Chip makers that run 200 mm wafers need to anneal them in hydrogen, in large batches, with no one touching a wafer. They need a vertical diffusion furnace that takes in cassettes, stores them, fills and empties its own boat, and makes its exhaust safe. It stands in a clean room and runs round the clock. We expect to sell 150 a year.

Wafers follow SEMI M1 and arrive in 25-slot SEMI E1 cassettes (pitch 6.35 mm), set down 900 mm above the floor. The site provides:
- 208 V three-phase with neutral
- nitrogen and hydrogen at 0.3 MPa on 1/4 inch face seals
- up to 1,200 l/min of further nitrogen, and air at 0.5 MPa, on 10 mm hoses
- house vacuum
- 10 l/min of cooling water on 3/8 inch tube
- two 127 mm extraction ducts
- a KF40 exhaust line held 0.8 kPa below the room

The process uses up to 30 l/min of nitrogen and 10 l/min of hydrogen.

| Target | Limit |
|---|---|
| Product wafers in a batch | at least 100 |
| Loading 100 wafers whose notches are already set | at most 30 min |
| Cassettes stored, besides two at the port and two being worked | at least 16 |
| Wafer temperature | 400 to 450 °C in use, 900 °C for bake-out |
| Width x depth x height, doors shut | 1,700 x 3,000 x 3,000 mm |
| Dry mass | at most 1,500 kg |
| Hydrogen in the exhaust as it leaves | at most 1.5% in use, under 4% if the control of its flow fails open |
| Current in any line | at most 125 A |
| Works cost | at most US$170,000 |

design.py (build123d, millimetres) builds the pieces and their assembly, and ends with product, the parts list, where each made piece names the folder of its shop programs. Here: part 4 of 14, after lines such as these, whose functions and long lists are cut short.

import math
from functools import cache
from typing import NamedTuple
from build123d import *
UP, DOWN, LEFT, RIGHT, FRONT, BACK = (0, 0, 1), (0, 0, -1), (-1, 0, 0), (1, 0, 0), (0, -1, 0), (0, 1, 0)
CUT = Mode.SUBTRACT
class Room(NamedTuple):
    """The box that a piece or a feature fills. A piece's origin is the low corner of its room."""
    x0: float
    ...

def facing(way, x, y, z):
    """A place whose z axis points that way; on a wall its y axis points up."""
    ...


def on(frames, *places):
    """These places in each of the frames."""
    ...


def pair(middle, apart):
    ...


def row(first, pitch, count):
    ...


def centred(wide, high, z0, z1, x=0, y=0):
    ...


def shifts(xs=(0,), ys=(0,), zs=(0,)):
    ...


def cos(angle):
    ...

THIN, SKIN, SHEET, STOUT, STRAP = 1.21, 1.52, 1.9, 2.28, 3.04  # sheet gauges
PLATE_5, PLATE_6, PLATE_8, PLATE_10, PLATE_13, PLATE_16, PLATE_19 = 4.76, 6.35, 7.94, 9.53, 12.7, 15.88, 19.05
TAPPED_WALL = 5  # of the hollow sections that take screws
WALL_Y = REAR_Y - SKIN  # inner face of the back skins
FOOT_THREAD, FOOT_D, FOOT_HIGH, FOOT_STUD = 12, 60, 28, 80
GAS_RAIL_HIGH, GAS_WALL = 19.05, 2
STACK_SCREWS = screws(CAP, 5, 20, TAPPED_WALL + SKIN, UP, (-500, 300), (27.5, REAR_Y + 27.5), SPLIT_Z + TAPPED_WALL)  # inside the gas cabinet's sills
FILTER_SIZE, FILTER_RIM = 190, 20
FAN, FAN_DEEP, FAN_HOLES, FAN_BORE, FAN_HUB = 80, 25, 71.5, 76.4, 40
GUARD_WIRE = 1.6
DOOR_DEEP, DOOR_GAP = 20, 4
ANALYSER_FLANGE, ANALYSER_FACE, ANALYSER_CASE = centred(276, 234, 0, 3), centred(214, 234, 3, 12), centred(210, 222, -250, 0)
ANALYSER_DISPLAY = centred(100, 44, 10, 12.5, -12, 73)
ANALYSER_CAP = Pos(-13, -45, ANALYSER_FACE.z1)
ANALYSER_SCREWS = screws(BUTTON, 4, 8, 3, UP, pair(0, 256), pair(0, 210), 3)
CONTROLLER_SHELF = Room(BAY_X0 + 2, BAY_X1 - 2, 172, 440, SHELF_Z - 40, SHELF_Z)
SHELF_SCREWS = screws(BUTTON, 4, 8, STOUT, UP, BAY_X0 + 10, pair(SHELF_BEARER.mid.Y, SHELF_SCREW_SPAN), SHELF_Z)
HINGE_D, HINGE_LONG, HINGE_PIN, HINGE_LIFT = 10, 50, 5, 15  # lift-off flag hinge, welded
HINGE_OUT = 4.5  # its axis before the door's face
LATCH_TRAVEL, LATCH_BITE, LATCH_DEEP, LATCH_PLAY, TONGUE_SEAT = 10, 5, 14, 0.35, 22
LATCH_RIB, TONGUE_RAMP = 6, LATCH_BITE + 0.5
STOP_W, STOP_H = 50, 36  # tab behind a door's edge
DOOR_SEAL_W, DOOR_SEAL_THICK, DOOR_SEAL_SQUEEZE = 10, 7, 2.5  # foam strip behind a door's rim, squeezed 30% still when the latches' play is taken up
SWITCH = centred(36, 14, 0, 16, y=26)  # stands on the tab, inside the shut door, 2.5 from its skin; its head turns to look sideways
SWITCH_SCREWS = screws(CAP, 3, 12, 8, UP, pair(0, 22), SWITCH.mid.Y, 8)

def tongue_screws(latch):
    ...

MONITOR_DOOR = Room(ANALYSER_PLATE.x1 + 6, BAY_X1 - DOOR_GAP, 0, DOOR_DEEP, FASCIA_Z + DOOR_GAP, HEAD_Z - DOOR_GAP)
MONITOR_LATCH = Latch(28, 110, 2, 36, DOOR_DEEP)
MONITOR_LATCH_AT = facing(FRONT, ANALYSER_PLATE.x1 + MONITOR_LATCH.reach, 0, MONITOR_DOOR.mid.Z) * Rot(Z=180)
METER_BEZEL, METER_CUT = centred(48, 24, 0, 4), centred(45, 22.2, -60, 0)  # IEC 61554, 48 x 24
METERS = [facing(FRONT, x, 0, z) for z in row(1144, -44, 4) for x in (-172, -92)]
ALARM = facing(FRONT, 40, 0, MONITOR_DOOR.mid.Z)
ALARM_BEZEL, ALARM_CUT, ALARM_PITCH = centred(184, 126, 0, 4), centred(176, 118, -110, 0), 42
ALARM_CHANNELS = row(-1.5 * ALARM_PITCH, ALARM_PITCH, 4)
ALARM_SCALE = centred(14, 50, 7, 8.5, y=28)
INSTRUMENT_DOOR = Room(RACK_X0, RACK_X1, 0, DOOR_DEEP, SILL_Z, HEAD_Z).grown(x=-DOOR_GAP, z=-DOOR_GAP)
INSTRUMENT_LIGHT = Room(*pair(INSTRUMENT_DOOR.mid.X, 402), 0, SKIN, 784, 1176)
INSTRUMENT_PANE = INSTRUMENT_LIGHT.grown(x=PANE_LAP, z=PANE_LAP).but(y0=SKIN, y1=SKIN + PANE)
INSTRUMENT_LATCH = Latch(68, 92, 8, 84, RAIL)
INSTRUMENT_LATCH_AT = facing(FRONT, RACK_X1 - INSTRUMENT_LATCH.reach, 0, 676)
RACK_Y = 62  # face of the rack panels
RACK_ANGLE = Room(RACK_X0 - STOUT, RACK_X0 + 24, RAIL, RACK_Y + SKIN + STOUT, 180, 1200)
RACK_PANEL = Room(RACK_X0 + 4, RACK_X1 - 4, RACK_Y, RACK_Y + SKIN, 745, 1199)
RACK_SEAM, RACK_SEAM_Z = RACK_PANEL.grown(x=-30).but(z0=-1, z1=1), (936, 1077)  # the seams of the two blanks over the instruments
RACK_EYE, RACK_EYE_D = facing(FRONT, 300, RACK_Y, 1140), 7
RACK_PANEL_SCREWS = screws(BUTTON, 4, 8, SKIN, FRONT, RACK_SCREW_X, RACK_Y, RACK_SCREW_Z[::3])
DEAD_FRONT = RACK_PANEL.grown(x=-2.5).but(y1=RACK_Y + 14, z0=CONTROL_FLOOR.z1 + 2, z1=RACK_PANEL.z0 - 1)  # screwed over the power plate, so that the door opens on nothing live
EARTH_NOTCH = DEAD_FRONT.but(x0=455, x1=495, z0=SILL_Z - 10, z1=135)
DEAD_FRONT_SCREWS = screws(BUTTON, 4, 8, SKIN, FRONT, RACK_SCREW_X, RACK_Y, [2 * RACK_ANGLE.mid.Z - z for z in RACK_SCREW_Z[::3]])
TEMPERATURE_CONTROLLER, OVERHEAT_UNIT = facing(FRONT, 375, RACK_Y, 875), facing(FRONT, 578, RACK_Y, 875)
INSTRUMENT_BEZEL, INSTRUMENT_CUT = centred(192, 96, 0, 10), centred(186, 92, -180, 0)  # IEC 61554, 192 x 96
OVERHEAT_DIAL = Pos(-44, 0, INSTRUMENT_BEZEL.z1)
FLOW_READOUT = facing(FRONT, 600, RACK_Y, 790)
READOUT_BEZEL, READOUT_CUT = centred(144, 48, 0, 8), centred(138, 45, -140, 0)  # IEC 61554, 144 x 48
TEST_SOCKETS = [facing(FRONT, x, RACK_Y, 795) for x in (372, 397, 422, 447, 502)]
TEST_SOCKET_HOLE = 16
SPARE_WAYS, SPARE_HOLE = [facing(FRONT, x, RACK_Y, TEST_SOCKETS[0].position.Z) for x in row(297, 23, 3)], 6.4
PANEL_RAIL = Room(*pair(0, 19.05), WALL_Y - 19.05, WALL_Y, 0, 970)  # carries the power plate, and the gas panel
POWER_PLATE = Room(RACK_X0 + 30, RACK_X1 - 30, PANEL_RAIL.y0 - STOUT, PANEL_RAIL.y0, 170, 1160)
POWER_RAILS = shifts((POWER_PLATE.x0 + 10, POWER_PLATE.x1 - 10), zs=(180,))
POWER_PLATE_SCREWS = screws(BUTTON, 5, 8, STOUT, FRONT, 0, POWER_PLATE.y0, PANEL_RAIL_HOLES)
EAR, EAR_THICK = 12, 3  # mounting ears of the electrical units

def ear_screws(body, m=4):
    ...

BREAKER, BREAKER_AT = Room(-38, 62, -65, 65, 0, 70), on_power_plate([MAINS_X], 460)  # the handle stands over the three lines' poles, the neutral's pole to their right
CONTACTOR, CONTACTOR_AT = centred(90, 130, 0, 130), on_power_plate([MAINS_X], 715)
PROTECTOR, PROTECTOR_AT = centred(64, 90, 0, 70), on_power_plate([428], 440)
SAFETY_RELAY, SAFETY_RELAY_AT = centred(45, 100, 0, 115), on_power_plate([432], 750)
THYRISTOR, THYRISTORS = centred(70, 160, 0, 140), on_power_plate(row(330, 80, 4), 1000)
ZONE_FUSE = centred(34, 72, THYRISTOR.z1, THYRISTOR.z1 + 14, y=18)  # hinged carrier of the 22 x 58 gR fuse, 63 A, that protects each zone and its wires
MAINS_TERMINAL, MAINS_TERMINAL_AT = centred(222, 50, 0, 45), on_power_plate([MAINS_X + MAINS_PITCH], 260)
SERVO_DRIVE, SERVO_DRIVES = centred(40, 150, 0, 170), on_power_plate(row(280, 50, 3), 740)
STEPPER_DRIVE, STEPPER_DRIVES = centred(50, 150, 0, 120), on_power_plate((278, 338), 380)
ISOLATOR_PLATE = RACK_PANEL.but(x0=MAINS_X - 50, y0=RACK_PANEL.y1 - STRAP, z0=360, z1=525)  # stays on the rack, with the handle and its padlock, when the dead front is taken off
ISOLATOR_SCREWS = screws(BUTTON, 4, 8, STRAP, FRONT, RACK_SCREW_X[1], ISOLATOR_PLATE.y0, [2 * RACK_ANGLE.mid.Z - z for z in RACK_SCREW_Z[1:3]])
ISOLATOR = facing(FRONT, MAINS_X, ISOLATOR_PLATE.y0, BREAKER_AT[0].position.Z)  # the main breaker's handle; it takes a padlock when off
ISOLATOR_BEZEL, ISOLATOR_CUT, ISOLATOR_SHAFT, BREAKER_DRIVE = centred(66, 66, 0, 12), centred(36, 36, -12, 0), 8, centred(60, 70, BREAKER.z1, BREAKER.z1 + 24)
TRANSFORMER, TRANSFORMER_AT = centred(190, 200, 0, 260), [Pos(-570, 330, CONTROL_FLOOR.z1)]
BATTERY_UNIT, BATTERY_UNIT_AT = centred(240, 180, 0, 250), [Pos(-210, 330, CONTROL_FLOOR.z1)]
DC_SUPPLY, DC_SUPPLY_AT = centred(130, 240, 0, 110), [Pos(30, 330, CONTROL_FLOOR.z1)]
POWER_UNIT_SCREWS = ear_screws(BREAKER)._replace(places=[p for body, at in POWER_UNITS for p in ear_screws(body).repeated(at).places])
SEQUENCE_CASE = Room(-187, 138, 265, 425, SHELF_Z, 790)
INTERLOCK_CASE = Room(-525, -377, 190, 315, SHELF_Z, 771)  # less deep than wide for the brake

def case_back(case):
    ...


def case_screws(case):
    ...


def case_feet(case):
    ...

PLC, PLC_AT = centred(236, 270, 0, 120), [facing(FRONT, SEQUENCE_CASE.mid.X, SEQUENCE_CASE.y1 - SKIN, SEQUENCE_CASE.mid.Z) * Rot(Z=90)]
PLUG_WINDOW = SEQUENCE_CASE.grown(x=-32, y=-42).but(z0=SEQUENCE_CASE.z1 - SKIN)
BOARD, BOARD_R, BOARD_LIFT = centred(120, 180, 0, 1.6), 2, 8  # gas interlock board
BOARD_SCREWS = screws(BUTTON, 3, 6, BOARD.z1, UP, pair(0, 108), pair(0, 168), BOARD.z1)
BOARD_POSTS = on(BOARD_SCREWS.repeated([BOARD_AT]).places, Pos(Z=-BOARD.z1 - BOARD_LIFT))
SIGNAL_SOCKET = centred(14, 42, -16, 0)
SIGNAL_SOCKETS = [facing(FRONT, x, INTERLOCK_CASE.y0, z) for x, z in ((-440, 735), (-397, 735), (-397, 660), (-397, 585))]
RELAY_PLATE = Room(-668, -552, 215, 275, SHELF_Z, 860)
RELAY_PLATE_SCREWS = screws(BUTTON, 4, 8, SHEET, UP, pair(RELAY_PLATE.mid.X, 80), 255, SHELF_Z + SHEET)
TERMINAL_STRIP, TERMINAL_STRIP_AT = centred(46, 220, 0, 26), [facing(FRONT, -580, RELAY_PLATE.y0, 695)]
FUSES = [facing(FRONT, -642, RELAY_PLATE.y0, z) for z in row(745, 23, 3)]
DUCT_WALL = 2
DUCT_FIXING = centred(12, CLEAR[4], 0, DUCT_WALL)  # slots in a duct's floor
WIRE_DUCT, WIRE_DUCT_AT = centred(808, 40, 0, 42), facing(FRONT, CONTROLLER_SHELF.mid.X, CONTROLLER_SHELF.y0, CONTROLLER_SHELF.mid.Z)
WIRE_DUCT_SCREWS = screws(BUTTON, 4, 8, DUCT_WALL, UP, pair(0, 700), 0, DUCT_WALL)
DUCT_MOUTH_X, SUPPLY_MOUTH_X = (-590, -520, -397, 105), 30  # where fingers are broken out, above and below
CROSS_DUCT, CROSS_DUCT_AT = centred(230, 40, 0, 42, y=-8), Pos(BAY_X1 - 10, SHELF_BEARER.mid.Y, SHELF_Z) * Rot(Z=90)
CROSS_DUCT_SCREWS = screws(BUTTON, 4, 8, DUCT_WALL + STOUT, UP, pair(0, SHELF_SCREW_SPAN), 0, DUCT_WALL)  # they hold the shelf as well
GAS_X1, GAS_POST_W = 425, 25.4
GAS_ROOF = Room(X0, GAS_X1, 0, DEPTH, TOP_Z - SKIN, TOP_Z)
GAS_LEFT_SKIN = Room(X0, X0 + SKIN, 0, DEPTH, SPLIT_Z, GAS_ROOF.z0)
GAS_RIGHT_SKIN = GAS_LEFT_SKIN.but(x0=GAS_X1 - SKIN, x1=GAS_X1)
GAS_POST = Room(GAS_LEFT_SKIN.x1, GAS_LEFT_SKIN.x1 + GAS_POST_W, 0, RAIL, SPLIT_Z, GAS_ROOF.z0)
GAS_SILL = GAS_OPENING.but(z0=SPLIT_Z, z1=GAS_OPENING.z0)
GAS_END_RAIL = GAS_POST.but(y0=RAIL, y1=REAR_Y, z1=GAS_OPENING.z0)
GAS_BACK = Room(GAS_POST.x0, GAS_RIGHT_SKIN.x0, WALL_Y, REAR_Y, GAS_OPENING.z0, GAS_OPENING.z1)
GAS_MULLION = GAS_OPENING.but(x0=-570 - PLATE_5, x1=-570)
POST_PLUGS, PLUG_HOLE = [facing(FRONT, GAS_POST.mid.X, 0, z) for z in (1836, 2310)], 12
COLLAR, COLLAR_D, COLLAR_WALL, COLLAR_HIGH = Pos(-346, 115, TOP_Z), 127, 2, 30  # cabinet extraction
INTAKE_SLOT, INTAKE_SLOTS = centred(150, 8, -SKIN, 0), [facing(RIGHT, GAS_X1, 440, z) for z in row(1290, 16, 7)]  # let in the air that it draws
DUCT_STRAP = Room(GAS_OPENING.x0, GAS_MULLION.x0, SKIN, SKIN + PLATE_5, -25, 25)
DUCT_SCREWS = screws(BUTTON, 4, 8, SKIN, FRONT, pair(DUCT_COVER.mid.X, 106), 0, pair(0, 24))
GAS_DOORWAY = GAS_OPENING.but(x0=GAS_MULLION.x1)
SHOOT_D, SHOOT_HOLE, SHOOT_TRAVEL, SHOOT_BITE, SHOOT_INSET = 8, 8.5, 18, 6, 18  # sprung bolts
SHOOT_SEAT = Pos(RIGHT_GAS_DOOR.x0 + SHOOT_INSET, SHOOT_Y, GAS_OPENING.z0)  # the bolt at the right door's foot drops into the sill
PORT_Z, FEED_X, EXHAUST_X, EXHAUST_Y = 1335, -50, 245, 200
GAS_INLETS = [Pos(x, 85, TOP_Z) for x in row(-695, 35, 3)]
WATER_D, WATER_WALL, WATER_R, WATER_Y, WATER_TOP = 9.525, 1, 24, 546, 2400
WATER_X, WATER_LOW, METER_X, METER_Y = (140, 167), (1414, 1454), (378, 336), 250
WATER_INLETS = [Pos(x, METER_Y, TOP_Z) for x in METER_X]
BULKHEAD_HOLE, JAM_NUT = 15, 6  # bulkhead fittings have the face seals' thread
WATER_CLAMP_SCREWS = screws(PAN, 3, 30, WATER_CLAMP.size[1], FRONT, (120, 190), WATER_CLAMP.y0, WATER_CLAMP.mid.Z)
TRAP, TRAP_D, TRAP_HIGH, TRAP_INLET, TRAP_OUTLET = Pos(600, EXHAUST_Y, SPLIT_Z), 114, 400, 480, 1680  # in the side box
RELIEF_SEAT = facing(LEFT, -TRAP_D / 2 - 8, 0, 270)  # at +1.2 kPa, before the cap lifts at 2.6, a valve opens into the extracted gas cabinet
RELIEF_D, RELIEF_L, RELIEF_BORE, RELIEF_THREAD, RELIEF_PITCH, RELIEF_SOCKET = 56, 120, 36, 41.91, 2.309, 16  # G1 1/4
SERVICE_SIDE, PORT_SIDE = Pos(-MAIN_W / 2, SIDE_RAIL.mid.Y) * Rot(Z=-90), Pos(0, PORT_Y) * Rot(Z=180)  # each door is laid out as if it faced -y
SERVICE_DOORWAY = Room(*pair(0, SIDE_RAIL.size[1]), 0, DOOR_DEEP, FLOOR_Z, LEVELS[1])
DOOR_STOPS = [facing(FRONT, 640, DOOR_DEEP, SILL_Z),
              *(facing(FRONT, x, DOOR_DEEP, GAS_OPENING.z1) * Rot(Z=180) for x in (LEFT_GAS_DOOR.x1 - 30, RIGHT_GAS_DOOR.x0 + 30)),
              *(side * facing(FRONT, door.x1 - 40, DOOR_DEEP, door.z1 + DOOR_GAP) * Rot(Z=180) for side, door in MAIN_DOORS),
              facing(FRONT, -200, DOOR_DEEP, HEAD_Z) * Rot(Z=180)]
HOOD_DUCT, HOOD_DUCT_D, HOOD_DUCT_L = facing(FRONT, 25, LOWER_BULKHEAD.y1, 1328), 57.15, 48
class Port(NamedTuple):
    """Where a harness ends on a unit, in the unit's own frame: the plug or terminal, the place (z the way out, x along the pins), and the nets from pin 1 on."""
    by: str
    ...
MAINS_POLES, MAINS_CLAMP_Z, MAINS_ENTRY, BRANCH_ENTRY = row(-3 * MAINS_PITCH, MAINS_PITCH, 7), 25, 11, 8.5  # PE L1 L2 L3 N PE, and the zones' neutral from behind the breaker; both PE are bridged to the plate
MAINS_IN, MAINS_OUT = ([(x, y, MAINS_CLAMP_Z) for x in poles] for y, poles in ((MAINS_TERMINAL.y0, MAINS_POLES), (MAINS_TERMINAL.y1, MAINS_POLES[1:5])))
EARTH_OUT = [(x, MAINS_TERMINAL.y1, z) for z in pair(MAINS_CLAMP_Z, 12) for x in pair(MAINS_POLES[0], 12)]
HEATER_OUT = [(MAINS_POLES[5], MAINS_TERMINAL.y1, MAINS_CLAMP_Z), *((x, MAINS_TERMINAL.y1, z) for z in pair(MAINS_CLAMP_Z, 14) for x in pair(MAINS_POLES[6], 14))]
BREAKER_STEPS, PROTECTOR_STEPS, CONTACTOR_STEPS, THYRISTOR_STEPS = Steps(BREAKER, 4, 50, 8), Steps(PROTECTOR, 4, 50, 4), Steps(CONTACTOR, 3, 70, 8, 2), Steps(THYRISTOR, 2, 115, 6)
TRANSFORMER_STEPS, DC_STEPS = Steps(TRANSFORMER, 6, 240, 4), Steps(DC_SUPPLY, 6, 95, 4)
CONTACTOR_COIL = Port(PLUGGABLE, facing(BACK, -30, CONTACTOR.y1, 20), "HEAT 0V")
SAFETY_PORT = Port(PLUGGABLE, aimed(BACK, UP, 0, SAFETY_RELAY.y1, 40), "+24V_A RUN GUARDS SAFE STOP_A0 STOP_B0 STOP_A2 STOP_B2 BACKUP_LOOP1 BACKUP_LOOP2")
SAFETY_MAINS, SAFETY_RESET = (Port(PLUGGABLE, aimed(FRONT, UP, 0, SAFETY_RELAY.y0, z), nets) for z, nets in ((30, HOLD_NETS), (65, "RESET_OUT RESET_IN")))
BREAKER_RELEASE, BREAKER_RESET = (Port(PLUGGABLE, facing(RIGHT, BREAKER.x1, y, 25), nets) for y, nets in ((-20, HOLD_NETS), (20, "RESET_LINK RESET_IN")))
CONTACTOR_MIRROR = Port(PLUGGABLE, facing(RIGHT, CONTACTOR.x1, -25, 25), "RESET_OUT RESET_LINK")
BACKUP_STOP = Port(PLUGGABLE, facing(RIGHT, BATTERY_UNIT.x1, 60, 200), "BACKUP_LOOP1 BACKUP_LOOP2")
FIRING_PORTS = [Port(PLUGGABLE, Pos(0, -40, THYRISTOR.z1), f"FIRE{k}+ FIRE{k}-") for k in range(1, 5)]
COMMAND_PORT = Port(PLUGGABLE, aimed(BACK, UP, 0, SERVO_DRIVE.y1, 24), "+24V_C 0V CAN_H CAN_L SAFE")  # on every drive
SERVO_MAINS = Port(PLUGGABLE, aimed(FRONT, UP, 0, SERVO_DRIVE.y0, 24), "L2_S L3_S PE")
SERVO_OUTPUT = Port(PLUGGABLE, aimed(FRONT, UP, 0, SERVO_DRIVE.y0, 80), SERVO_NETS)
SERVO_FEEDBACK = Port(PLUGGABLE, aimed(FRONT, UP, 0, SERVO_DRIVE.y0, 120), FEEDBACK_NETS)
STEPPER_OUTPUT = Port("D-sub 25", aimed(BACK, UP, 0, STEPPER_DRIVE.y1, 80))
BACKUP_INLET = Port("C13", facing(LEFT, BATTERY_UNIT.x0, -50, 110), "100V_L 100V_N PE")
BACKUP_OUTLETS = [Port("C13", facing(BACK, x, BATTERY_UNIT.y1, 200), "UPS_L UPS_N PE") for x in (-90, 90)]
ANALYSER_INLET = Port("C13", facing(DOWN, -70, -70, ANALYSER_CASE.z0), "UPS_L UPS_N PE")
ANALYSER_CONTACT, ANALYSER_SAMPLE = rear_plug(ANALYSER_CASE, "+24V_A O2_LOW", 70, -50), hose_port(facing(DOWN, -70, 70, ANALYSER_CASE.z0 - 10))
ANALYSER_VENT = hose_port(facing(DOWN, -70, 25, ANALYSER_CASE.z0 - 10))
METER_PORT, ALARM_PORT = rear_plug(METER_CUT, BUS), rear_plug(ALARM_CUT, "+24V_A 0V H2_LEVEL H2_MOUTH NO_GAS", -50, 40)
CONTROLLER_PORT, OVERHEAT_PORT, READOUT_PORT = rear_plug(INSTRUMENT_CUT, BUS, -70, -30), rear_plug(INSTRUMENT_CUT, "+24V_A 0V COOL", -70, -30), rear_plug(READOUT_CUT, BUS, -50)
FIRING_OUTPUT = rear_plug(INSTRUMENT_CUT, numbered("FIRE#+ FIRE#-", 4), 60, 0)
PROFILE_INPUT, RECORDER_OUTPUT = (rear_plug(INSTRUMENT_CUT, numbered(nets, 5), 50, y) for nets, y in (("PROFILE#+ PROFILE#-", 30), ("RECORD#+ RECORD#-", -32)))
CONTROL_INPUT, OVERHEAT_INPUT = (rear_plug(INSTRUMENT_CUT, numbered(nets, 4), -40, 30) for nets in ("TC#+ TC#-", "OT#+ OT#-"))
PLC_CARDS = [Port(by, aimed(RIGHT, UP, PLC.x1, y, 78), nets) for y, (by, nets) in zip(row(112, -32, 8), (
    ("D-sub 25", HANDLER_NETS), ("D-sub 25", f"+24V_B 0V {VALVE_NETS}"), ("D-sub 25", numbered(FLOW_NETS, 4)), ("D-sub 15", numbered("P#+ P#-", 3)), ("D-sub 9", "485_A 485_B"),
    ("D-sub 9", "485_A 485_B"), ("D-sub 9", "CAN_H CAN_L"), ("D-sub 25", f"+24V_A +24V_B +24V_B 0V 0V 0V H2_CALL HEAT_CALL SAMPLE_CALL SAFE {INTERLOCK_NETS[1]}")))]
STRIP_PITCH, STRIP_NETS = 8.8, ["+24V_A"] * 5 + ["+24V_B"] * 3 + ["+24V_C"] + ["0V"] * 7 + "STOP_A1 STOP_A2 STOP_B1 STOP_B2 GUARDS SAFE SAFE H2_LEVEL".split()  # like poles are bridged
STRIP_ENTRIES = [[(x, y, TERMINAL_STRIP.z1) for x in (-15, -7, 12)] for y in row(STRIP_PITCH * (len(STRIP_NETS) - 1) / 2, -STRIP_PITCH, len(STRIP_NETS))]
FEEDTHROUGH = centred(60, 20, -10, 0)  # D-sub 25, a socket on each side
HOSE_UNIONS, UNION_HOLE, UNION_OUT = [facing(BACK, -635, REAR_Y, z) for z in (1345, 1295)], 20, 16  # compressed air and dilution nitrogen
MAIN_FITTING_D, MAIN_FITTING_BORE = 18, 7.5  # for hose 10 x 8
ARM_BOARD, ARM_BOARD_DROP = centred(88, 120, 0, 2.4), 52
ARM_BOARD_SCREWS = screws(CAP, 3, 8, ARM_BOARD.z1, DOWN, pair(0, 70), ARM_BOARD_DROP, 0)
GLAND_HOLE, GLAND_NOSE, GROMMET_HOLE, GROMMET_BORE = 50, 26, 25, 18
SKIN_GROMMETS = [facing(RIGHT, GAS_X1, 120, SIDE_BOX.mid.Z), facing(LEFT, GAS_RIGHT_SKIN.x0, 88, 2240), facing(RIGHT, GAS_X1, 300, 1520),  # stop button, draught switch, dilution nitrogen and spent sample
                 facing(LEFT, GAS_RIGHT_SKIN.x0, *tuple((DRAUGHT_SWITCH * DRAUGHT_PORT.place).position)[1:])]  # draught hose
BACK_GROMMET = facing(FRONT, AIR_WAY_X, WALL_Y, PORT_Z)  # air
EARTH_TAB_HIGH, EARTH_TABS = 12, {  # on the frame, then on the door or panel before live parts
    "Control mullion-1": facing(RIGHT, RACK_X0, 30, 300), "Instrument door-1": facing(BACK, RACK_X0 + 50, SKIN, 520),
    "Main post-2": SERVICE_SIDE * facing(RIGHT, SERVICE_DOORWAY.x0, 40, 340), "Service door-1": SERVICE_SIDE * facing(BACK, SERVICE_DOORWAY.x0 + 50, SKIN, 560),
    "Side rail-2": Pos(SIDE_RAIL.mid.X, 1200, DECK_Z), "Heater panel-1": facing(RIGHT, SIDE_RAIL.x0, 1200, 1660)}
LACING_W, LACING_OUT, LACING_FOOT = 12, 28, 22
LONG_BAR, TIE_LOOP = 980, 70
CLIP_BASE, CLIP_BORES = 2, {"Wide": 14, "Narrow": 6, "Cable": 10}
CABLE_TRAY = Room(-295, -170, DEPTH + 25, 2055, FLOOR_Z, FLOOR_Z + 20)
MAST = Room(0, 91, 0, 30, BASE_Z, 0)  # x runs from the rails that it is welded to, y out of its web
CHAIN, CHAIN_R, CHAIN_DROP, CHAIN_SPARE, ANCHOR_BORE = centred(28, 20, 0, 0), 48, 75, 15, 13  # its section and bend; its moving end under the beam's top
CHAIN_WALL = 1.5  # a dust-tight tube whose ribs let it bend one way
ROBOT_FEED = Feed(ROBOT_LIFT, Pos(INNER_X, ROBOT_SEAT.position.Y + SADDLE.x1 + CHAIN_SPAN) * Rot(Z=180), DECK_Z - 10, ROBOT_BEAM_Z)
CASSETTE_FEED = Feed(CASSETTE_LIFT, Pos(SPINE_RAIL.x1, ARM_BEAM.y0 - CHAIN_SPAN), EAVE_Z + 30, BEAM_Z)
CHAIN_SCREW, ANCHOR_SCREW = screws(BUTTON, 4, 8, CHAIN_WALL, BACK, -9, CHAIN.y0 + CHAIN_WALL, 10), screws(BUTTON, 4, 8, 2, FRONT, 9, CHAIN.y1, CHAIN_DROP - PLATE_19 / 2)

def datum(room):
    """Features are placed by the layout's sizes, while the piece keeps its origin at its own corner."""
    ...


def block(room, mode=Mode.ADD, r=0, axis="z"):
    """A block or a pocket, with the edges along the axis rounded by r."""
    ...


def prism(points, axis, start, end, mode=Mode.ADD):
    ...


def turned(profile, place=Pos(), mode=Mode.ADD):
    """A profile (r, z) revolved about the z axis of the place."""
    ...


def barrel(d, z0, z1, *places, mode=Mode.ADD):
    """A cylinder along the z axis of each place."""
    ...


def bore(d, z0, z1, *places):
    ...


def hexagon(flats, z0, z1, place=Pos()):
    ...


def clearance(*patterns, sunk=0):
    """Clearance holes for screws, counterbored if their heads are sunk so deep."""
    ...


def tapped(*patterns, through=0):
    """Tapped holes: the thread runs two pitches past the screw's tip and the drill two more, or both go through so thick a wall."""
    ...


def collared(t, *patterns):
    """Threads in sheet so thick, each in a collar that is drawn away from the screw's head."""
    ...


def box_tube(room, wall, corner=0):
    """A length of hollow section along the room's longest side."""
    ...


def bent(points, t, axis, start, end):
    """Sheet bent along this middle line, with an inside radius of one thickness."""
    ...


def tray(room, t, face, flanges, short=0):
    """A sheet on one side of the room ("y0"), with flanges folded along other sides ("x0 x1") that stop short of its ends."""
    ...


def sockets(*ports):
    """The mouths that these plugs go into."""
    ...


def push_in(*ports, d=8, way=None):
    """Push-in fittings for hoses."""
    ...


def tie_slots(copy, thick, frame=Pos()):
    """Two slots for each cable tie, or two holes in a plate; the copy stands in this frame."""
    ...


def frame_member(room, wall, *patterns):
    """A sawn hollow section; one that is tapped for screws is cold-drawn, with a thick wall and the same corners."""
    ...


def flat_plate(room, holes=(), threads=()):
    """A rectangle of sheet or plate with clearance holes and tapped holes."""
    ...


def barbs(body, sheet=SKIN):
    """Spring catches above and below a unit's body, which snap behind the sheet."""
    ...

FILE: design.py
def make_air_filter_frame():
    mouth = centred(FILTER_SIZE, FILTER_SIZE, -10, 6).grown(-FILTER_RIM, -FILTER_RIM)
    with BuildPart() as frame:
        block(centred(FILTER_SIZE, FILTER_SIZE, 0, 6), r=3)
        chamfer(frame.edges().group_by(Axis.Z)[-1], 2)
        block(mouth.grown(2, 2).but(z0=-12, z1=0))
        barbs(mouth.grown(2, 2))
        block(mouth, CUT)
        with GridLocations(50, 50, 3, 3):  # grid behind the mat
            block(centred(46, 46, -12, -10), CUT)
    return frame.part


def make_air_filter_mat():
    with BuildPart() as mat:
        block(centred(FILTER_SIZE, FILTER_SIZE, -10, 2).grown(-FILTER_RIM, -FILTER_RIM))
    return mat.part


def make_fan_frame():
    with BuildPart() as frame:
        block(centred(FAN, FAN, -FAN_DEEP, 0), r=4)
        bore(FAN_BORE, -FAN_DEEP, 0)
        barrel(FAN_HUB, -3, 0)
        with PolarLocations(0, 2, 45, 180):  # struts
            block(centred(FAN_BORE + 2, 3, -3, 0))
        barrel(8, -18, -3)  # bearing tube
        barrel(11, -20, -18)
        with GridLocations(FAN_HOLES, FAN_HOLES, 2, 2):
            bore(3.8, -FAN_DEEP, 0)
    return frame.part


def make_fan_rotor():
    with BuildPart() as rotor:
        barrel(FAN_HUB, 2 - FAN_DEEP, -3.1)
        with PolarLocations(27, 7), Locations(Pos(Z=-13) * Rot(X=40)):
            Box(19, 20, 1.2)
        bore(8.1, -17.9, -3.1)
        bore(11.2, -20.1, -17.9)
    return rotor.part


def make_fan_guard():
    with BuildPart() as guard:
        with BuildSketch():
            for d in (76, 63, 50):
                Circle(d / 2)
                Circle(d / 2 - GUARD_WIRE, mode=CUT)
            Circle(FAN_HUB / 2 - 2)
            with PolarLocations(0, 2, 45, 180):
                Rectangle(FAN_HOLES / cos(45), 2 * GUARD_WIRE)
            with GridLocations(FAN_HOLES, FAN_HOLES, 2, 2):
                Circle(4.5)
                Circle(2.6, mode=CUT)
        extrude(amount=GUARD_WIRE)
    return guard.part


def make_oxygen_analyser():
    face = ANALYSER_FACE.z1
    with BuildPart() as analyser:
        block(ANALYSER_FACE)
        chamfer(analyser.edges().filter_by(Axis.Y).group_by(Axis.Z)[-1], 6)
        block(ANALYSER_FLANGE)
        block(ANALYSER_CASE)
        clearance(ANALYSER_SCREWS)
        sockets(ANALYSER_INLET, ANALYSER_CONTACT)
        push_in(ANALYSER_SAMPLE, ANALYSER_VENT, d=12)
        block(ANALYSER_DISPLAY)
        block(ANALYSER_DISPLAY.grown(-24, -14).but(z0=ANALYSER_DISPLAY.z1 - 1), CUT)
        turned([(0, 0), (16, 0), (16, 7), (14, 9), (10, 9), (10, 6), (6, 6), (6, 9), (0, 9)], ANALYSER_CAP)  # filter cap
        block(centred(214, 1.5, face - 1, face), CUT)  # seam between the meter and its sampler
        block(centred(24, 50, face - 6, face, -63, -45), CUT, 2)  # sample flowmeter
        barrel(9, -25, 25, facing(BACK, -63, -45, face - 6))
        barrel(18, face, face + 12, Pos(62, 90))  # range knob
        barrel(10, face, face + 10, Pos(-63, -95))  # needle valve
        with Locations((72, 50)), GridLocations(18, 15, 2, 3):
            block(centred(15, 11, face, face + 1.5), r=1)
    return analyser.part


def door_leaf(room, face="y0"):
    tray(room, SKIN, face, "x0 x1 z0 z1" if face[0] == "y" else "y0 y1 z0 z1")


def latch_dish(latch):
    return centred(latch.wide, latch.high, -LATCH_DEEP, 0).grown(-latch.rim, -latch.rim)


def latch_case(latch):
    dish = latch_dish(latch)
    with BuildPart() as case:
        block(centred(latch.wide, latch.high, 0, 3), r=latch.rim + 1)
        chamfer(case.edges().group_by(Axis.Z)[-1], 1.2)
        block(dish)
        barbs(dish)
        block(dish.grown(-1.5, -1.5).but(z0=4 - LATCH_DEEP, z1=3), CUT, 2)
        block(centred(8 + LATCH_TRAVEL, 20.2, -LATCH_DEEP, 0), CUT)  # guide of the bolt's stem
        if latch.rivets:
            for corner in shifts(pair(0, latch.wide - 1.5 * latch.rim), pair(0, latch.high - 1.5 * latch.rim)):
                turned([(0, 2), (latch.rivets / 2, 2), (latch.rivets / 2, 4.5, 1.4), (0, 4.5)], corner)
    return case.part


def latch_bolt(latch):
    """The paddle and the stem that carries the tongue; a spring inside the case holds them toward +x, and a finger draws them back by the rib."""
    dish = latch_dish(latch).grown(-2, -2)
    paddle = dish.but(x0=max(dish.x0 + LATCH_TRAVEL, 0.35 * dish.x0), z0=-1, z1=2)
    with BuildPart() as bolt:
        block(paddle, r=2)
        block(paddle.grown(y=-4).but(x1=paddle.x0 + 3, z1=paddle.z1 + LATCH_RIB), r=1)
        block(centred(8, 30, 4.1 - LATCH_DEEP, -1, LATCH_TRAVEL / 2))
        block(centred(8, 20, -LATCH_DEEP - 0.1, 4.1 - LATCH_DEEP, LATCH_TRAVEL / 2))
        block(centred(TONGUE_SEAT, 30, -latch.grip - LATCH_PLAY, -LATCH_DEEP - 0.1))
        tapped(tongue_screws(latch))
    return bolt.part


def latch_tongue(latch):
    """Its tip is a ramp of 45 degrees, which the keeper pushes aside as the door shuts."""
    top, heel, tip = -latch.grip - LATCH_PLAY, -TONGUE_SEAT / 2 - 3, latch.reach + LATCH_BITE
    back = top - PLATE_6
    with BuildPart() as tongue:
        prism([(top, heel), (top, tip), (back + TONGUE_RAMP, tip), (back, tip - TONGUE_RAMP), (back, heel)], "y", -15, 15)
        clearance(tongue_screws(latch))
    return tongue.part

def hinge_half(side, flag):
    """Half a knuckle (side -1 is the lower) and its flag, which lies in the door's gap toward +x or -x."""
    turned([(0, 0), (HINGE_D / 2, 0), (HINGE_D / 2, side * HINGE_LONG / 2, 2), (0, side * HINGE_LONG / 2)])
    block(Room(*sorted((0.1 * flag, DOOR_GAP / 2 * flag)), 0, HINGE_OUT + 17, *sorted((0.5 * side, 22 * side))))


def make_hinge_pin_half(hand):
    with BuildPart() as half:
        hinge_half(-1, -hand)
        barrel(HINGE_PIN, 0, HINGE_LIFT)
    return half.part


def make_hinge_socket_half(hand):
    with BuildPart() as half:
        hinge_half(1, hand)
        bore(HINGE_PIN + 0.1, 0, HINGE_LIFT + 1)
    return half.part


def make_door_stop():
    with BuildPart() as stop:
        block(Room(*pair(0, STOP_W), 0, STOP_H, -STRAP, 0))
        tapped(SWITCH_SCREWS, through=STRAP)
    return stop.part


def door_seal(opening, *stops, bolt=None):
    """A strip stuck round an opening, from one side of its door stops to the other."""
    ring = opening.but(y0=DOOR_DEEP - DOOR_SEAL_SQUEEZE, y1=DOOR_DEEP - DOOR_SEAL_SQUEEZE + DOOR_SEAL_THICK)
    with BuildPart() as seal, datum(opening):
        block(ring)
        block(ring.grown(x=-DOOR_SEAL_W, z=-DOOR_SEAL_W), CUT)
        block(ring.but(x0=stops[0].position.X, x1=stops[-1].position.X, z0=ring.mid.Z).grown(x=STOP_W / 2 + 0.5), CUT)
        if bolt:
            bore(SHOOT_HOLE, 0, DOOR_SEAL_W, bolt)
    return seal.part


def make_gas_door_seal():
    return door_seal(GAS_DOORWAY, *DOOR_STOPS[1:3], bolt=SHOOT_SEAT)


def make_service_door_seal():
    return door_seal(SERVICE_DOORWAY, SERVICE_SIDE.inverse() * DOOR_STOPS[3])


def make_earth_tab():
    with BuildPart() as tab:
        block(centred(10, 12, 0, 0.8))
        block(centred(6.3, 0.8, 0, EARTH_TAB_HIGH))  # DIN 46244
    return tab.part


def make_door_switch():
    with BuildPart() as switch:
        block(SWITCH, r=2)
        clearance(SWITCH_SCREWS, sunk=SWITCH.z1)
    return switch.part


def make_levelling_foot():
    with BuildPart() as foot:
        turned([(0, 0), (FOOT_D / 2, 0), (FOOT_D / 2, 8), (12, FOOT_HIGH - 7), (0, FOOT_HIGH - 7)])
        hexagon(17, FOOT_HIGH - 7, FOOT_HIGH)
        barrel(FOOT_THREAD, FOOT_HIGH, FOOT_HIGH + FOOT_STUD)
    return foot.part


def make_monitor_door():
    with BuildPart() as door, datum(MONITOR_DOOR):
        door_leaf(MONITOR_DOOR)
        with Locations(*METERS):
            block(METER_CUT, CUT)
        with Locations(ALARM):
            block(ALARM_CUT, CUT)
        with Locations(MONITOR_LATCH_AT):
            block(latch_dish(MONITOR_LATCH), CUT)
    return door.part


def panel_unit(bezel, case, sheet=SKIN):
    """The bezel, case and spring catches of an instrument that is pushed into a cut-out."""
    block(bezel, r=1.5)
    block(case)
    barbs(case, sheet)


def make_pressure_display():
    with BuildPart() as meter:
        panel_unit(METER_BEZEL, METER_CUT)
        sockets(METER_PORT)
        block(METER_BEZEL.grown(-4, -4).but(z0=3.5), CUT)
    return meter.part


def make_meter_blank():
    with BuildPart() as blank:
        panel_unit(METER_BEZEL.but(z1=2), METER_CUT.but(z0=-7))
        block(METER_CUT.grown(-1.2, -1.2), CUT)
    return blank.part


def make_gas_alarm_unit():
    with BuildPart() as unit:
        panel_unit(ALARM_BEZEL, ALARM_CUT)
        sockets(ALARM_PORT)
        with Locations(*shifts(ALARM_CHANNELS)):
            block(centred(ALARM_PITCH - 2, 118, 4, 8), r=1)
            block(centred(ALARM_PITCH - 2, 1, 7, 8, y=-22), CUT)  # flap over the trimmers
            barrel(4, 8, 9, *shifts((-10, 0, 10), (-10,)))  # lamps
        with Locations(*shifts(ALARM_CHANNELS[1:])):
            block(ALARM_SCALE, CUT)
    return unit.part


def make_instrument_door():
    with BuildPart() as door, datum(INSTRUMENT_DOOR):
        door_leaf(INSTRUMENT_DOOR)
        block(INSTRUMENT_LIGHT, CUT, 14, "y")
        with Locations(INSTRUMENT_LATCH_AT):
            block(latch_dish(INSTRUMENT_LATCH), CUT)
    return door.part


def make_instrument_window():
    with BuildPart() as pane, datum(INSTRUMENT_PANE):
        block(INSTRUMENT_PANE, r=10, axis="y")
    return pane.part


def make_rack_panel():
    with BuildPart() as panel, datum(RACK_PANEL):
        block(RACK_PANEL)
        clearance(RACK_PANEL_SCREWS)
        with Locations(*shifts(zs=RACK_SEAM_Z)):
            block(RACK_SEAM, CUT)
        bore(RACK_EYE_D, -SKIN, 0, RACK_EYE)
        with Locations(TEMPERATURE_CONTROLLER, OVERHEAT_UNIT):
            block(INSTRUMENT_CUT, CUT)
        with Locations(FLOW_READOUT):
            block(READOUT_CUT, CUT)
        bore(TEST_SOCKET_HOLE, -SKIN, 0, *TEST_SOCKETS)
        bore(SPARE_HOLE, -SKIN, 0, *SPARE_WAYS)
    return panel.part


def make_dead_front():
    with BuildPart() as panel, datum(DEAD_FRONT):
        tray(DEAD_FRONT, SKIN, "y0", "z1", short=RACK_ANGLE.size[0])
        block(EARTH_NOTCH, CUT, 8, "y")
        clearance(DEAD_FRONT_SCREWS)
        block(ISOLATOR_PLATE.grown(1.5, 1, 1.5), CUT)
    return panel.part


def make_isolator_plate():
    with BuildPart() as plate, datum(ISOLATOR_PLATE):
        block(ISOLATOR_PLATE, r=2, axis="y")
        clearance(ISOLATOR_SCREWS)
        with Locations(ISOLATOR):
            block(ISOLATOR_CUT, CUT)
    return plate.part


def make_isolator_base():
    with BuildPart() as base:
        panel_unit(ISOLATOR_BEZEL, ISOLATOR_CUT, STRAP)
        bore(ISOLATOR_SHAFT + 0.2, ISOLATOR_CUT.z0, ISOLATOR_BEZEL.z1)
    return base.part


def make_isolator_handle():
    """The grip with its padlock eye, and the shaft to the breaker."""
    face = ISOLATOR_BEZEL.z1 + 0.1
    with BuildPart() as handle:
        barrel(44, face, face + 8)
        block(centred(16, 80, face, face + 28, y=12), r=6)
        bore(8, -8, 8, facing(RIGHT, 0, 36, face + 14))
        barrel(16, ISOLATOR_CUT.z0 - 8, ISOLATOR_CUT.z0 - 0.1)
        barrel(ISOLATOR_SHAFT, RACK_Y - POWER_PLATE.y0 + BREAKER_DRIVE.z0 + 4, face)
    return handle.part


def make_temperature_controller():
    with BuildPart() as unit:
        panel_unit(INSTRUMENT_BEZEL, INSTRUMENT_CUT)
        sockets(CONTROLLER_PORT, FIRING_OUTPUT, PROFILE_INPUT, RECORDER_OUTPUT, CONTROL_INPUT)
        block(centred(170, 46, 9, 10, y=14), CUT)
        with Locations((0, -28)), GridLocations(22, 0, 8, 1):
            block(centred(16, 12, 10, 11), r=1)
    return unit.part


def make_overheat_detector():
    with BuildPart() as unit:
        panel_unit(INSTRUMENT_BEZEL, INSTRUMENT_CUT)
        with Locations(OVERHEAT_DIAL):
            block(centred(66, 62, 0, 3), r=3)
        turned([(0, 3), (22, 3), (22, 6), (12, 7), (11, 16), (0, 16)], OVERHEAT_DIAL)
        sockets(OVERHEAT_PORT, OVERHEAT_INPUT)
        with Locations((45, 0)), GridLocations(20, 26, 4, 2):
            block(centred(13, 18, 10, 11.5), r=1)
    return unit.part


def make_flow_readout():
    with BuildPart() as unit:
        panel_unit(READOUT_BEZEL, READOUT_CUT)
        sockets(READOUT_PORT)
        block(READOUT_BEZEL.grown(-8, -8).but(z0=7), CUT)
    return unit.part


def make_test_socket():
    r = TEST_SOCKET_HOLE / 2
    with BuildPart() as socket:
        turned([(0, -18), (r, -18), (r, -SKIN - 4), (r + 0.4, -SKIN), (r, -SKIN), (r, 0), (10.5, 0), (10, 7), (6, 7), (6, 2), (0, 2)])
    return socket.part


# Electrics

def make_panel_rail():
    return flat_plate(PANEL_RAIL, threads=[POWER_PLATE_SCREWS])


def make_power_plate():
    with BuildPart() as plate, datum(POWER_PLATE):
        block(POWER_PLATE)
        clearance(POWER_PLATE_SCREWS.repeated(POWER_RAILS))
        collared(STOUT, POWER_UNIT_SCREWS)
        tie_slots("Power plate-1", STOUT)
    return plate.part


def eared_unit(body, m=4):
    """The housing of an electrical unit, on a base with an ear at each end."""
    block(body, r=2)
    block(body.grown(y=EAR).but(z1=EAR_THICK), r=2)
    clearance(ear_screws(body, m))


def wire_entries(d, way, spots):
    bore(d, -2, 0, *(facing(way, *spot) for spot in spots))


def shrouded_terminals(steps):
    for way in (FRONT, BACK):
        block(centred(steps.body.size[0], 44, steps.shoulder, steps.body.z1, steps.body.mid.X, way[1] * steps.body.y1), CUT)
        bore(steps.m + 1, 6, 14, *(Pos(entry - Vector(way) * 9) for entry in steps.entries(way)[:steps.poles]))  # the screws' wells
        wire_entries(1.4 * steps.m, way, steps.entries(way))


def cooling_slots(body, z0, z1, count):
    with Locations((body.x0, 0), (body.x1, 0)), GridLocations(0, (body.size[1] - 20) / count, 1, count):
        block(centred(6, 4, z0, z1), CUT)


def make_main_breaker():
    with BuildPart() as breaker:
        eared_unit(BREAKER)
        shrouded_terminals(BREAKER_STEPS)
        block(BREAKER_DRIVE, r=3)  # rotary mechanism
        bore(ISOLATOR_SHAFT + 0.5, BREAKER_DRIVE.z0, BREAKER_DRIVE.z1)
        sockets(BREAKER_RELEASE, BREAKER_RESET)
    return breaker.part


def make_circuit_protector():
    with BuildPart() as protector:
        eared_unit(PROTECTOR)
        shrouded_terminals(PROTECTOR_STEPS)
        with GridLocations(30, 0, 2, 1):  # toggles
            block(centred(22, 8, PROTECTOR.z1, PROTECTOR.z1 + 12), r=2)
    return protector.part


def make_heater_contactor():
    with BuildPart() as contactor:
        eared_unit(CONTACTOR)
        shrouded_terminals(CONTACTOR_STEPS)
        sockets(CONTACTOR_COIL, CONTACTOR_MIRROR)
    return contactor.part


def make_safety_relay():
    with BuildPart() as relay:
        eared_unit(SAFETY_RELAY)
        sockets(SAFETY_PORT, SAFETY_MAINS, SAFETY_RESET)
    return relay.part


def make_thyristor_unit():
    with BuildPart() as unit:
        eared_unit(THYRISTOR)
        shrouded_terminals(THYRISTOR_STEPS)
        block(ZONE_FUSE, r=2)
        sockets(FIRING_PORTS[0])
        with GridLocations(9, 0, 7, 1):  # between the fins
            block(centred(6, THYRISTOR.size[1], 8, 75), CUT)
    return unit.part


def make_mains_terminal():
    with BuildPart() as terminal:
        eared_unit(MAINS_TERMINAL)
        bore(8, -8, 0, *shifts(MAINS_POLES, pair(0, 26), (MAINS_TERMINAL.z1,)))  # the screws' wells
        wire_entries(MAINS_ENTRY, FRONT, MAINS_IN)
        wire_entries(MAINS_ENTRY, BACK, MAINS_OUT)
        wire_entries(BRANCH_ENTRY, BACK, EARTH_OUT + HEATER_OUT)
    return terminal.part


def make_servo_amplifier():
    with BuildPart() as drive:
        eared_unit(SERVO_DRIVE)
        cooling_slots(SERVO_DRIVE, 15, 60, 10)
        sockets(COMMAND_PORT, SERVO_MAINS, SERVO_OUTPUT, SERVO_FEEDBACK)
    return drive.part


def make_stepper_driver():
    with BuildPart() as drive:
        eared_unit(STEPPER_DRIVE)
        cooling_slots(STEPPER_DRIVE, 15, 60, 10)
        sockets(COMMAND_PORT, STEPPER_OUTPUT)
    return drive.part


def make_control_transformer():
    with BuildPart() as transformer:
        eared_unit(TRANSFORMER)
        cooling_slots(TRANSFORMER, 60, 200, 12)
        shrouded_terminals(TRANSFORMER_STEPS)
    return transformer.part


def make_backup_supply():
    with BuildPart() as supply:
        eared_unit(BATTERY_UNIT)
        cooling_slots(BATTERY_UNIT, 150, 220, 12)
        sockets(BACKUP_INLET, *BACKUP_OUTLETS, BACKUP_STOP)
    return supply.part


def make_dc_supply():
    with BuildPart() as supply:
        eared_unit(DC_SUPPLY)
        cooling_slots(DC_SUPPLY, 20, 70, 14)
        shrouded_terminals(DC_STEPS)
    return supply.part


def make_controller_shelf():
    with BuildPart() as shelf, datum(CONTROLLER_SHELF):
        tray(CONTROLLER_SHELF, STOUT, "z1", "y0 y1", short=22)
        clearance(SHELF_SCREWS, CROSS_DUCT_SCREWS.repeated([CROSS_DUCT_AT]), case_feet(SEQUENCE_CASE), case_feet(INTERLOCK_CASE))
        collared(STOUT, RELAY_PLATE_SCREWS, WIRE_DUCT_SCREWS.repeated([WIRE_DUCT_AT]))
    return shelf.part


def case_shell(case):
    tray(case, SKIN, "y0", "x0 x1 z0 z1")
    clearance(case_screws(case))
    collared(SKIN, case_feet(case))


def case_chassis(case):
    tray(case_back(case), SKIN, "y1", "x0 x1")
    collared(SKIN, case_screws(case))


def make_sequence_case():
    with BuildPart() as case, datum(SEQUENCE_CASE):
        case_shell(SEQUENCE_CASE)
        block(PLUG_WINDOW, CUT, 5)
    return case.part


def make_sequence_chassis():
    with BuildPart() as chassis, datum(case_back(SEQUENCE_CASE)):
        case_chassis(SEQUENCE_CASE)
        collared(SKIN, ear_screws(PLC, 3).repeated(PLC_AT))
    return chassis.part


def make_sequence_controller():
    with BuildPart() as plc:
        eared_unit(PLC, 3)
        sockets(*PLC_CARDS)
    return plc.part


def make_interlock_case():
    with BuildPart() as case, datum(INTERLOCK_CASE):
        case_shell(INTERLOCK_CASE)
        with Locations(*SIGNAL_SOCKETS):
            block(SIGNAL_SOCKET, CUT)
    return case.part


def make_interlock_chassis():
    with BuildPart() as chassis, datum(case_back(INTERLOCK_CASE)):
        case_chassis(INTERLOCK_CASE)
        collared(SKIN, BOARD_SCREWS._replace(grip=0, places=BOARD_POSTS))
    return chassis.part


def make_board_post():
    with BuildPart() as post:
        hexagon(5.5, 0, BOARD_LIFT)
        barrel(3, -5, 0)
        bore(3, 2, BOARD_LIFT)
    return post.part


def bare_board(room, pattern):
    with BuildPart() as board:
        block(room, r=BOARD_R)
        bore(3.2, -room.z1, 0, *pattern.places)
    return board.part


def make_interlock_board():
    return bare_board(BOARD, BOARD_SCREWS)


def make_arm_board():
    return bare_board(ARM_BOARD, ARM_BOARD_SCREWS)


def make_signal_socket():
    with BuildPart() as socket:
        panel_unit(SIGNAL_SOCKET.grown(2, 3).but(z0=0, z1=8), SIGNAL_SOCKET)
        block(SIGNAL_SOCKET.grown(-2, -3).but(z0=-1, z1=8), CUT)
    return socket.part


def make_terminal_plate():
    with BuildPart() as plate, datum(RELAY_PLATE):
        tray(RELAY_PLATE, SHEET, "y0", "z0")
        clearance(RELAY_PLATE_SCREWS)
        collared(SHEET, ear_screws(TERMINAL_STRIP, 3).repeated(TERMINAL_STRIP_AT))
        bore(13, -SHEET, 0, *FUSES)
        tie_slots("Terminal plate-1", SHEET)
    return plate.part


def make_terminal_strip():
    with BuildPart() as strip:
        eared_unit(TERMINAL_STRIP, 3)
        with GridLocations(0, STRIP_PITCH, 1, len(STRIP_NETS) + 1):
            block(TERMINAL_STRIP.but(y0=-0.5, y1=0.5, z0=TERMINAL_STRIP.z1 - 2), CUT)
        bore(4, -10, 0, *(Pos(entry) for pole in STRIP_ENTRIES for entry in pole))
    return strip.part


def make_fuse_holder():
    with BuildPart() as holder:
        turned([(0, -32), (6.5, -32), (6.5, -SHEET - 4), (6.9, -SHEET), (6.5, -SHEET), (6.5, 0), (9, 0), (9, 3), (7, 3), (6.5, 12), (0, 12)])
    return holder.part


def slotted_duct(room, pattern):
    trough = room.but(z1=room.z1 - 1.5)
    block(trough)
    block(trough.grown(y=-DUCT_WALL).but(z0=DUCT_WALL, z1=trough.z1 - 2), CUT)
    block(trough.grown(y=-DUCT_WALL - 0.6).but(z0=trough.z1 - 2), CUT)
    with Locations(*shifts(row(8, 12.5, int(room.size[0] / 12.6)))):
        block(trough.but(x1=trough.x0 + 5, z0=8), CUT)
    clearance(pattern)


def duct_lid(room):
    z = room.z1 - 1.5
    with BuildPart() as lid:
        block(room.but(z0=z))
        for y, s in ((room.y0 + DUCT_WALL + 0.6, 1), (room.y1 - DUCT_WALL - 0.6, -1)):
            prism([(y, z), (y, z - 2), (y - 0.5 * s, z - 2), (y + 0.4 * s, z - 5), (y + s, z - 5), (y + s, z)], "x", room.x0, room.x1)
    return lid.part


def make_wire_duct():
    with BuildPart() as duct:
        slotted_duct(WIRE_DUCT, WIRE_DUCT_SCREWS)
        with Locations(*on(WIRE_DUCT_SCREWS.places, Pos(Z=-DUCT_WALL))):
            block(DUCT_FIXING, CUT, 2)
        with Locations(*shifts(DUCT_MOUTH_X, (WIRE_DUCT.y1,)), (SUPPLY_MOUTH_X, WIRE_DUCT.y0)):
            block(centred(30, 8, 6, WIRE_DUCT.z1, x=-CONTROLLER_SHELF.mid.X), CUT)
    return duct.part


def make_cross_duct():
    with BuildPart() as duct:
        slotted_duct(CROSS_DUCT, CROSS_DUCT_SCREWS)
    return duct.part


def make_feedthrough():
    with BuildPart() as unit:
        panel_unit(FEEDTHROUGH.grown(4, 3).but(z0=0, z1=4), FEEDTHROUGH)
        sockets(Port("D-sub 25", Pos(Z=4)), Port("D-sub 25", facing(DOWN, 0, 0, FEEDTHROUGH.z0)))
    return unit.part


def make_gland(grips, sheet=SKIN):
    """A gland that snaps into its hole and closes on so thick a bundle."""
    r = GLAND_HOLE / 2
    with BuildPart() as gland:
        turned([(r - 3, -8), (r, -8), (r, -sheet - 4), (r + 0.5, -sheet), (r, -sheet), (r, 0), (r + 4, 0), (r + 4, GLAND_NOSE, 5), (grips / 2, GLAND_NOSE), (grips / 2, 8)])
        hexagon(GLAND_HOLE + 8.5, 0, 6)
        bore(grips, 0, 8)
    return gland.part


def make_grommet(seat=GROMMET_HOLE, inside=GROMMET_BORE):
    r, hole = seat / 2, inside / 2
    with BuildPart() as grommet:
        turned([(hole, -SKIN - 3, 1), (r - 1, -SKIN - 3), (r + 0.6, -SKIN), (r, -SKIN), (r, 0), (r + 2.5, 0), (r + 2.5, 2.5, 1), (hole, 2.5, 1.5)])
    return grommet.part


def make_cable_clip(size):
    d = CLIP_BORES[size]
    with BuildPart() as clip:
        block(Room(-7, 7, -8, 40, 0, CLIP_BASE), r=2)
        barrel(d + 3, -5, 5, facing(RIGHT, 0, 0, CLIP_BASE + d / 2))
        bore(d - 0.2, -5, 5, facing(RIGHT, 0, 0, CLIP_BASE + d / 2))
    return clip.part


def make_hose_union():
    r, way = UNION_HOLE / 2, MAIN_FITTING_BORE / 2
    with BuildPart() as union:
        turned([(way, -UNION_OUT), (r, -UNION_OUT), (r, -SKIN - 4), (r + 0.4, -SKIN), (r, -SKIN), (r, 0), (r + 3, 0), (r + 3, 4), (r, 4), (r, UNION_OUT), (way, UNION_OUT)])
    return union.part


def lacing_strip(long):
    foot, top = STRAP / 2, LACING_OUT - STRAP / 2
    with BuildPart() as strip:
        bent([(foot, -LACING_FOOT), (foot, 0), (top, 0), (top, long), (foot, long), (foot, long + LACING_FOOT)], STRAP, "y", *pair(0, LACING_W))
    return strip.part


def make_long_lacing_bar():
    return lacing_strip(LONG_BAR)


def make_tie_loop():
    return lacing_strip(TIE_LOOP)


def make_cable_tray():
    with BuildPart() as channel, datum(CABLE_TRAY):
        tray(CABLE_TRAY, SKIN, "z0", "x0 x1")
        tie_slots("Cable tray-1", SKIN)
    return channel.part


def cable_mast(feed, copy):
    with BuildPart() as mast:
        tray(MAST.but(z1=feed.top), STOUT, "y0", "x0 x1")
        tie_slots(copy, STOUT, feed.mast)
        collared(STOUT, CHAIN_SCREW.repeated([feed.fixed]))
    return mast.part


def make_robot_mast():
    return cable_mast(ROBOT_FEED, "Robot mast-1")


def make_stocker_mast():
    return cable_mast(CASSETTE_FEED, "Stocker mast-1")


def make_energy_chain(feed):
    (x, y0, z0), (_, y1, z1) = feed.fixed.position, feed.moving.position
    with BuildPart() as chain:
        with BuildLine() as path:
            down = Line((x, y0, z0), (x, y0, feed.bend_z))
            bend = TangentArc(down @ 1, (x, y1, feed.bend_z), tangent=DOWN)
            Line(bend @ 1, (x, y1, z1))
        with BuildSketch(Plane(feed.fixed)):
            Rectangle(*CHAIN.size[:2])
            Rectangle(*CHAIN.grown(-CHAIN_WALL, -CHAIN_WALL).size[:2], mode=CUT)
        sweep(path=path.wire())
        with Locations(feed.fixed):  # end bracket
            block(CHAIN.but(y1=CHAIN.y0 + CHAIN_WALL, z1=18))
            clearance(CHAIN_SCREW)
    return chain.part


def make_chain_anchor():
    with BuildPart() as anchor:
        block(CHAIN.but(z1=14))
        block(CHAIN.but(y0=CHAIN.y1, y1=CHAIN.y1 + 2, z1=CHAIN_DROP))
        bore(ANCHOR_BORE, 0, 14)
        clearance(ANCHOR_SCREW)
    return anchor.part


# Gas cabinet

def make_gas_post():
    """All four are drilled alike; only the front left one turns its holes outward."""
    with BuildPart() as post, datum(GAS_POST):
        box_tube(GAS_POST, GAS_WALL)
        bore(PLUG_HOLE, -GAS_WALL, 0, *POST_PLUGS)
    return post.part

def make_post_plug():
    r = PLUG_HOLE / 2
    with BuildPart() as plug:
        turned([(0, 0), (r - 1, 0), (r - 1, -7), (r - 0.3, -7), (r + 0.4, -GAS_WALL), (r, -GAS_WALL), (r, 0), (7.5, 0), (6, 1.5), (0, 1.5)])
    return plug.part


def make_gas_rail():
    """Sills and headers are drilled alike."""
    with BuildPart() as sill, datum(GAS_SILL):
        box_tube(GAS_SILL, TAPPED_WALL, GAS_WALL)
        clearance(STACK_SCREWS, sunk=GAS_RAIL_HIGH)
        bore(SHOOT_HOLE, -TAPPED_WALL, 0, SHOOT_SEAT)
    return sill.part


def make_gas_end_rail():
    return frame_member(GAS_END_RAIL, GAS_WALL)


def make_gas_mullion():
    return flat_plate(GAS_MULLION)


def make_duct_strap():
    return flat_plate(DUCT_STRAP, threads=[DUCT_SCREWS])


def make_gas_left_skin():
    return flat_plate(GAS_LEFT_SKIN)


def make_gas_right_skin():
    with BuildPart() as skin, datum(GAS_RIGHT_SKIN):
        block(GAS_RIGHT_SKIN)
        bore(40, -SKIN, 0, facing(RIGHT, GAS_X1, EXHAUST_Y, PORT_Z))  # the exhaust pipe
        bore(RELIEF_D + 1, 0, RELIEF_L, TRAP * RELIEF_SEAT)
        bore(GROMMET_HOLE, -SKIN, 0, *SKIN_GROMMETS)
        with Locations(*INTAKE_SLOTS):
            block(INTAKE_SLOT, CUT, 3)
    return skin.part


def make_gas_back_skin():
    with BuildPart() as skin, datum(GAS_BACK):
        block(GAS_BACK)
        bore(28, 0, SKIN, *(facing(BACK, x, WALL_Y, PORT_Z) for x in (FEED_X, EXHAUST_X)))
        bore(BULKHEAD_HOLE, 0, SKIN, *(facing(BACK, x, WALL_Y, WATER_TOP) for x in WATER_X))
        collared(SKIN, WATER_CLAMP_SCREWS)
        bore(GROMMET_HOLE, -SKIN, 0, BACK_GROMMET)
        bore(UNION_HOLE, -SKIN, 0, *HOSE_UNIONS)
        bore(HOOD_DUCT_D + 1.85, 0, HOOD_DUCT_L, HOOD_DUCT)
    return skin.part


def make_gas_roof():
    with BuildPart() as roof, datum(GAS_ROOF):
        block(GAS_ROOF)
        bore(COLLAR_D - 2 * COLLAR_WALL, -SKIN, 0, COLLAR)
        bore(BULKHEAD_HOLE, -SKIN, 0, *GAS_INLETS, *WATER_INLETS)
    return roof.part
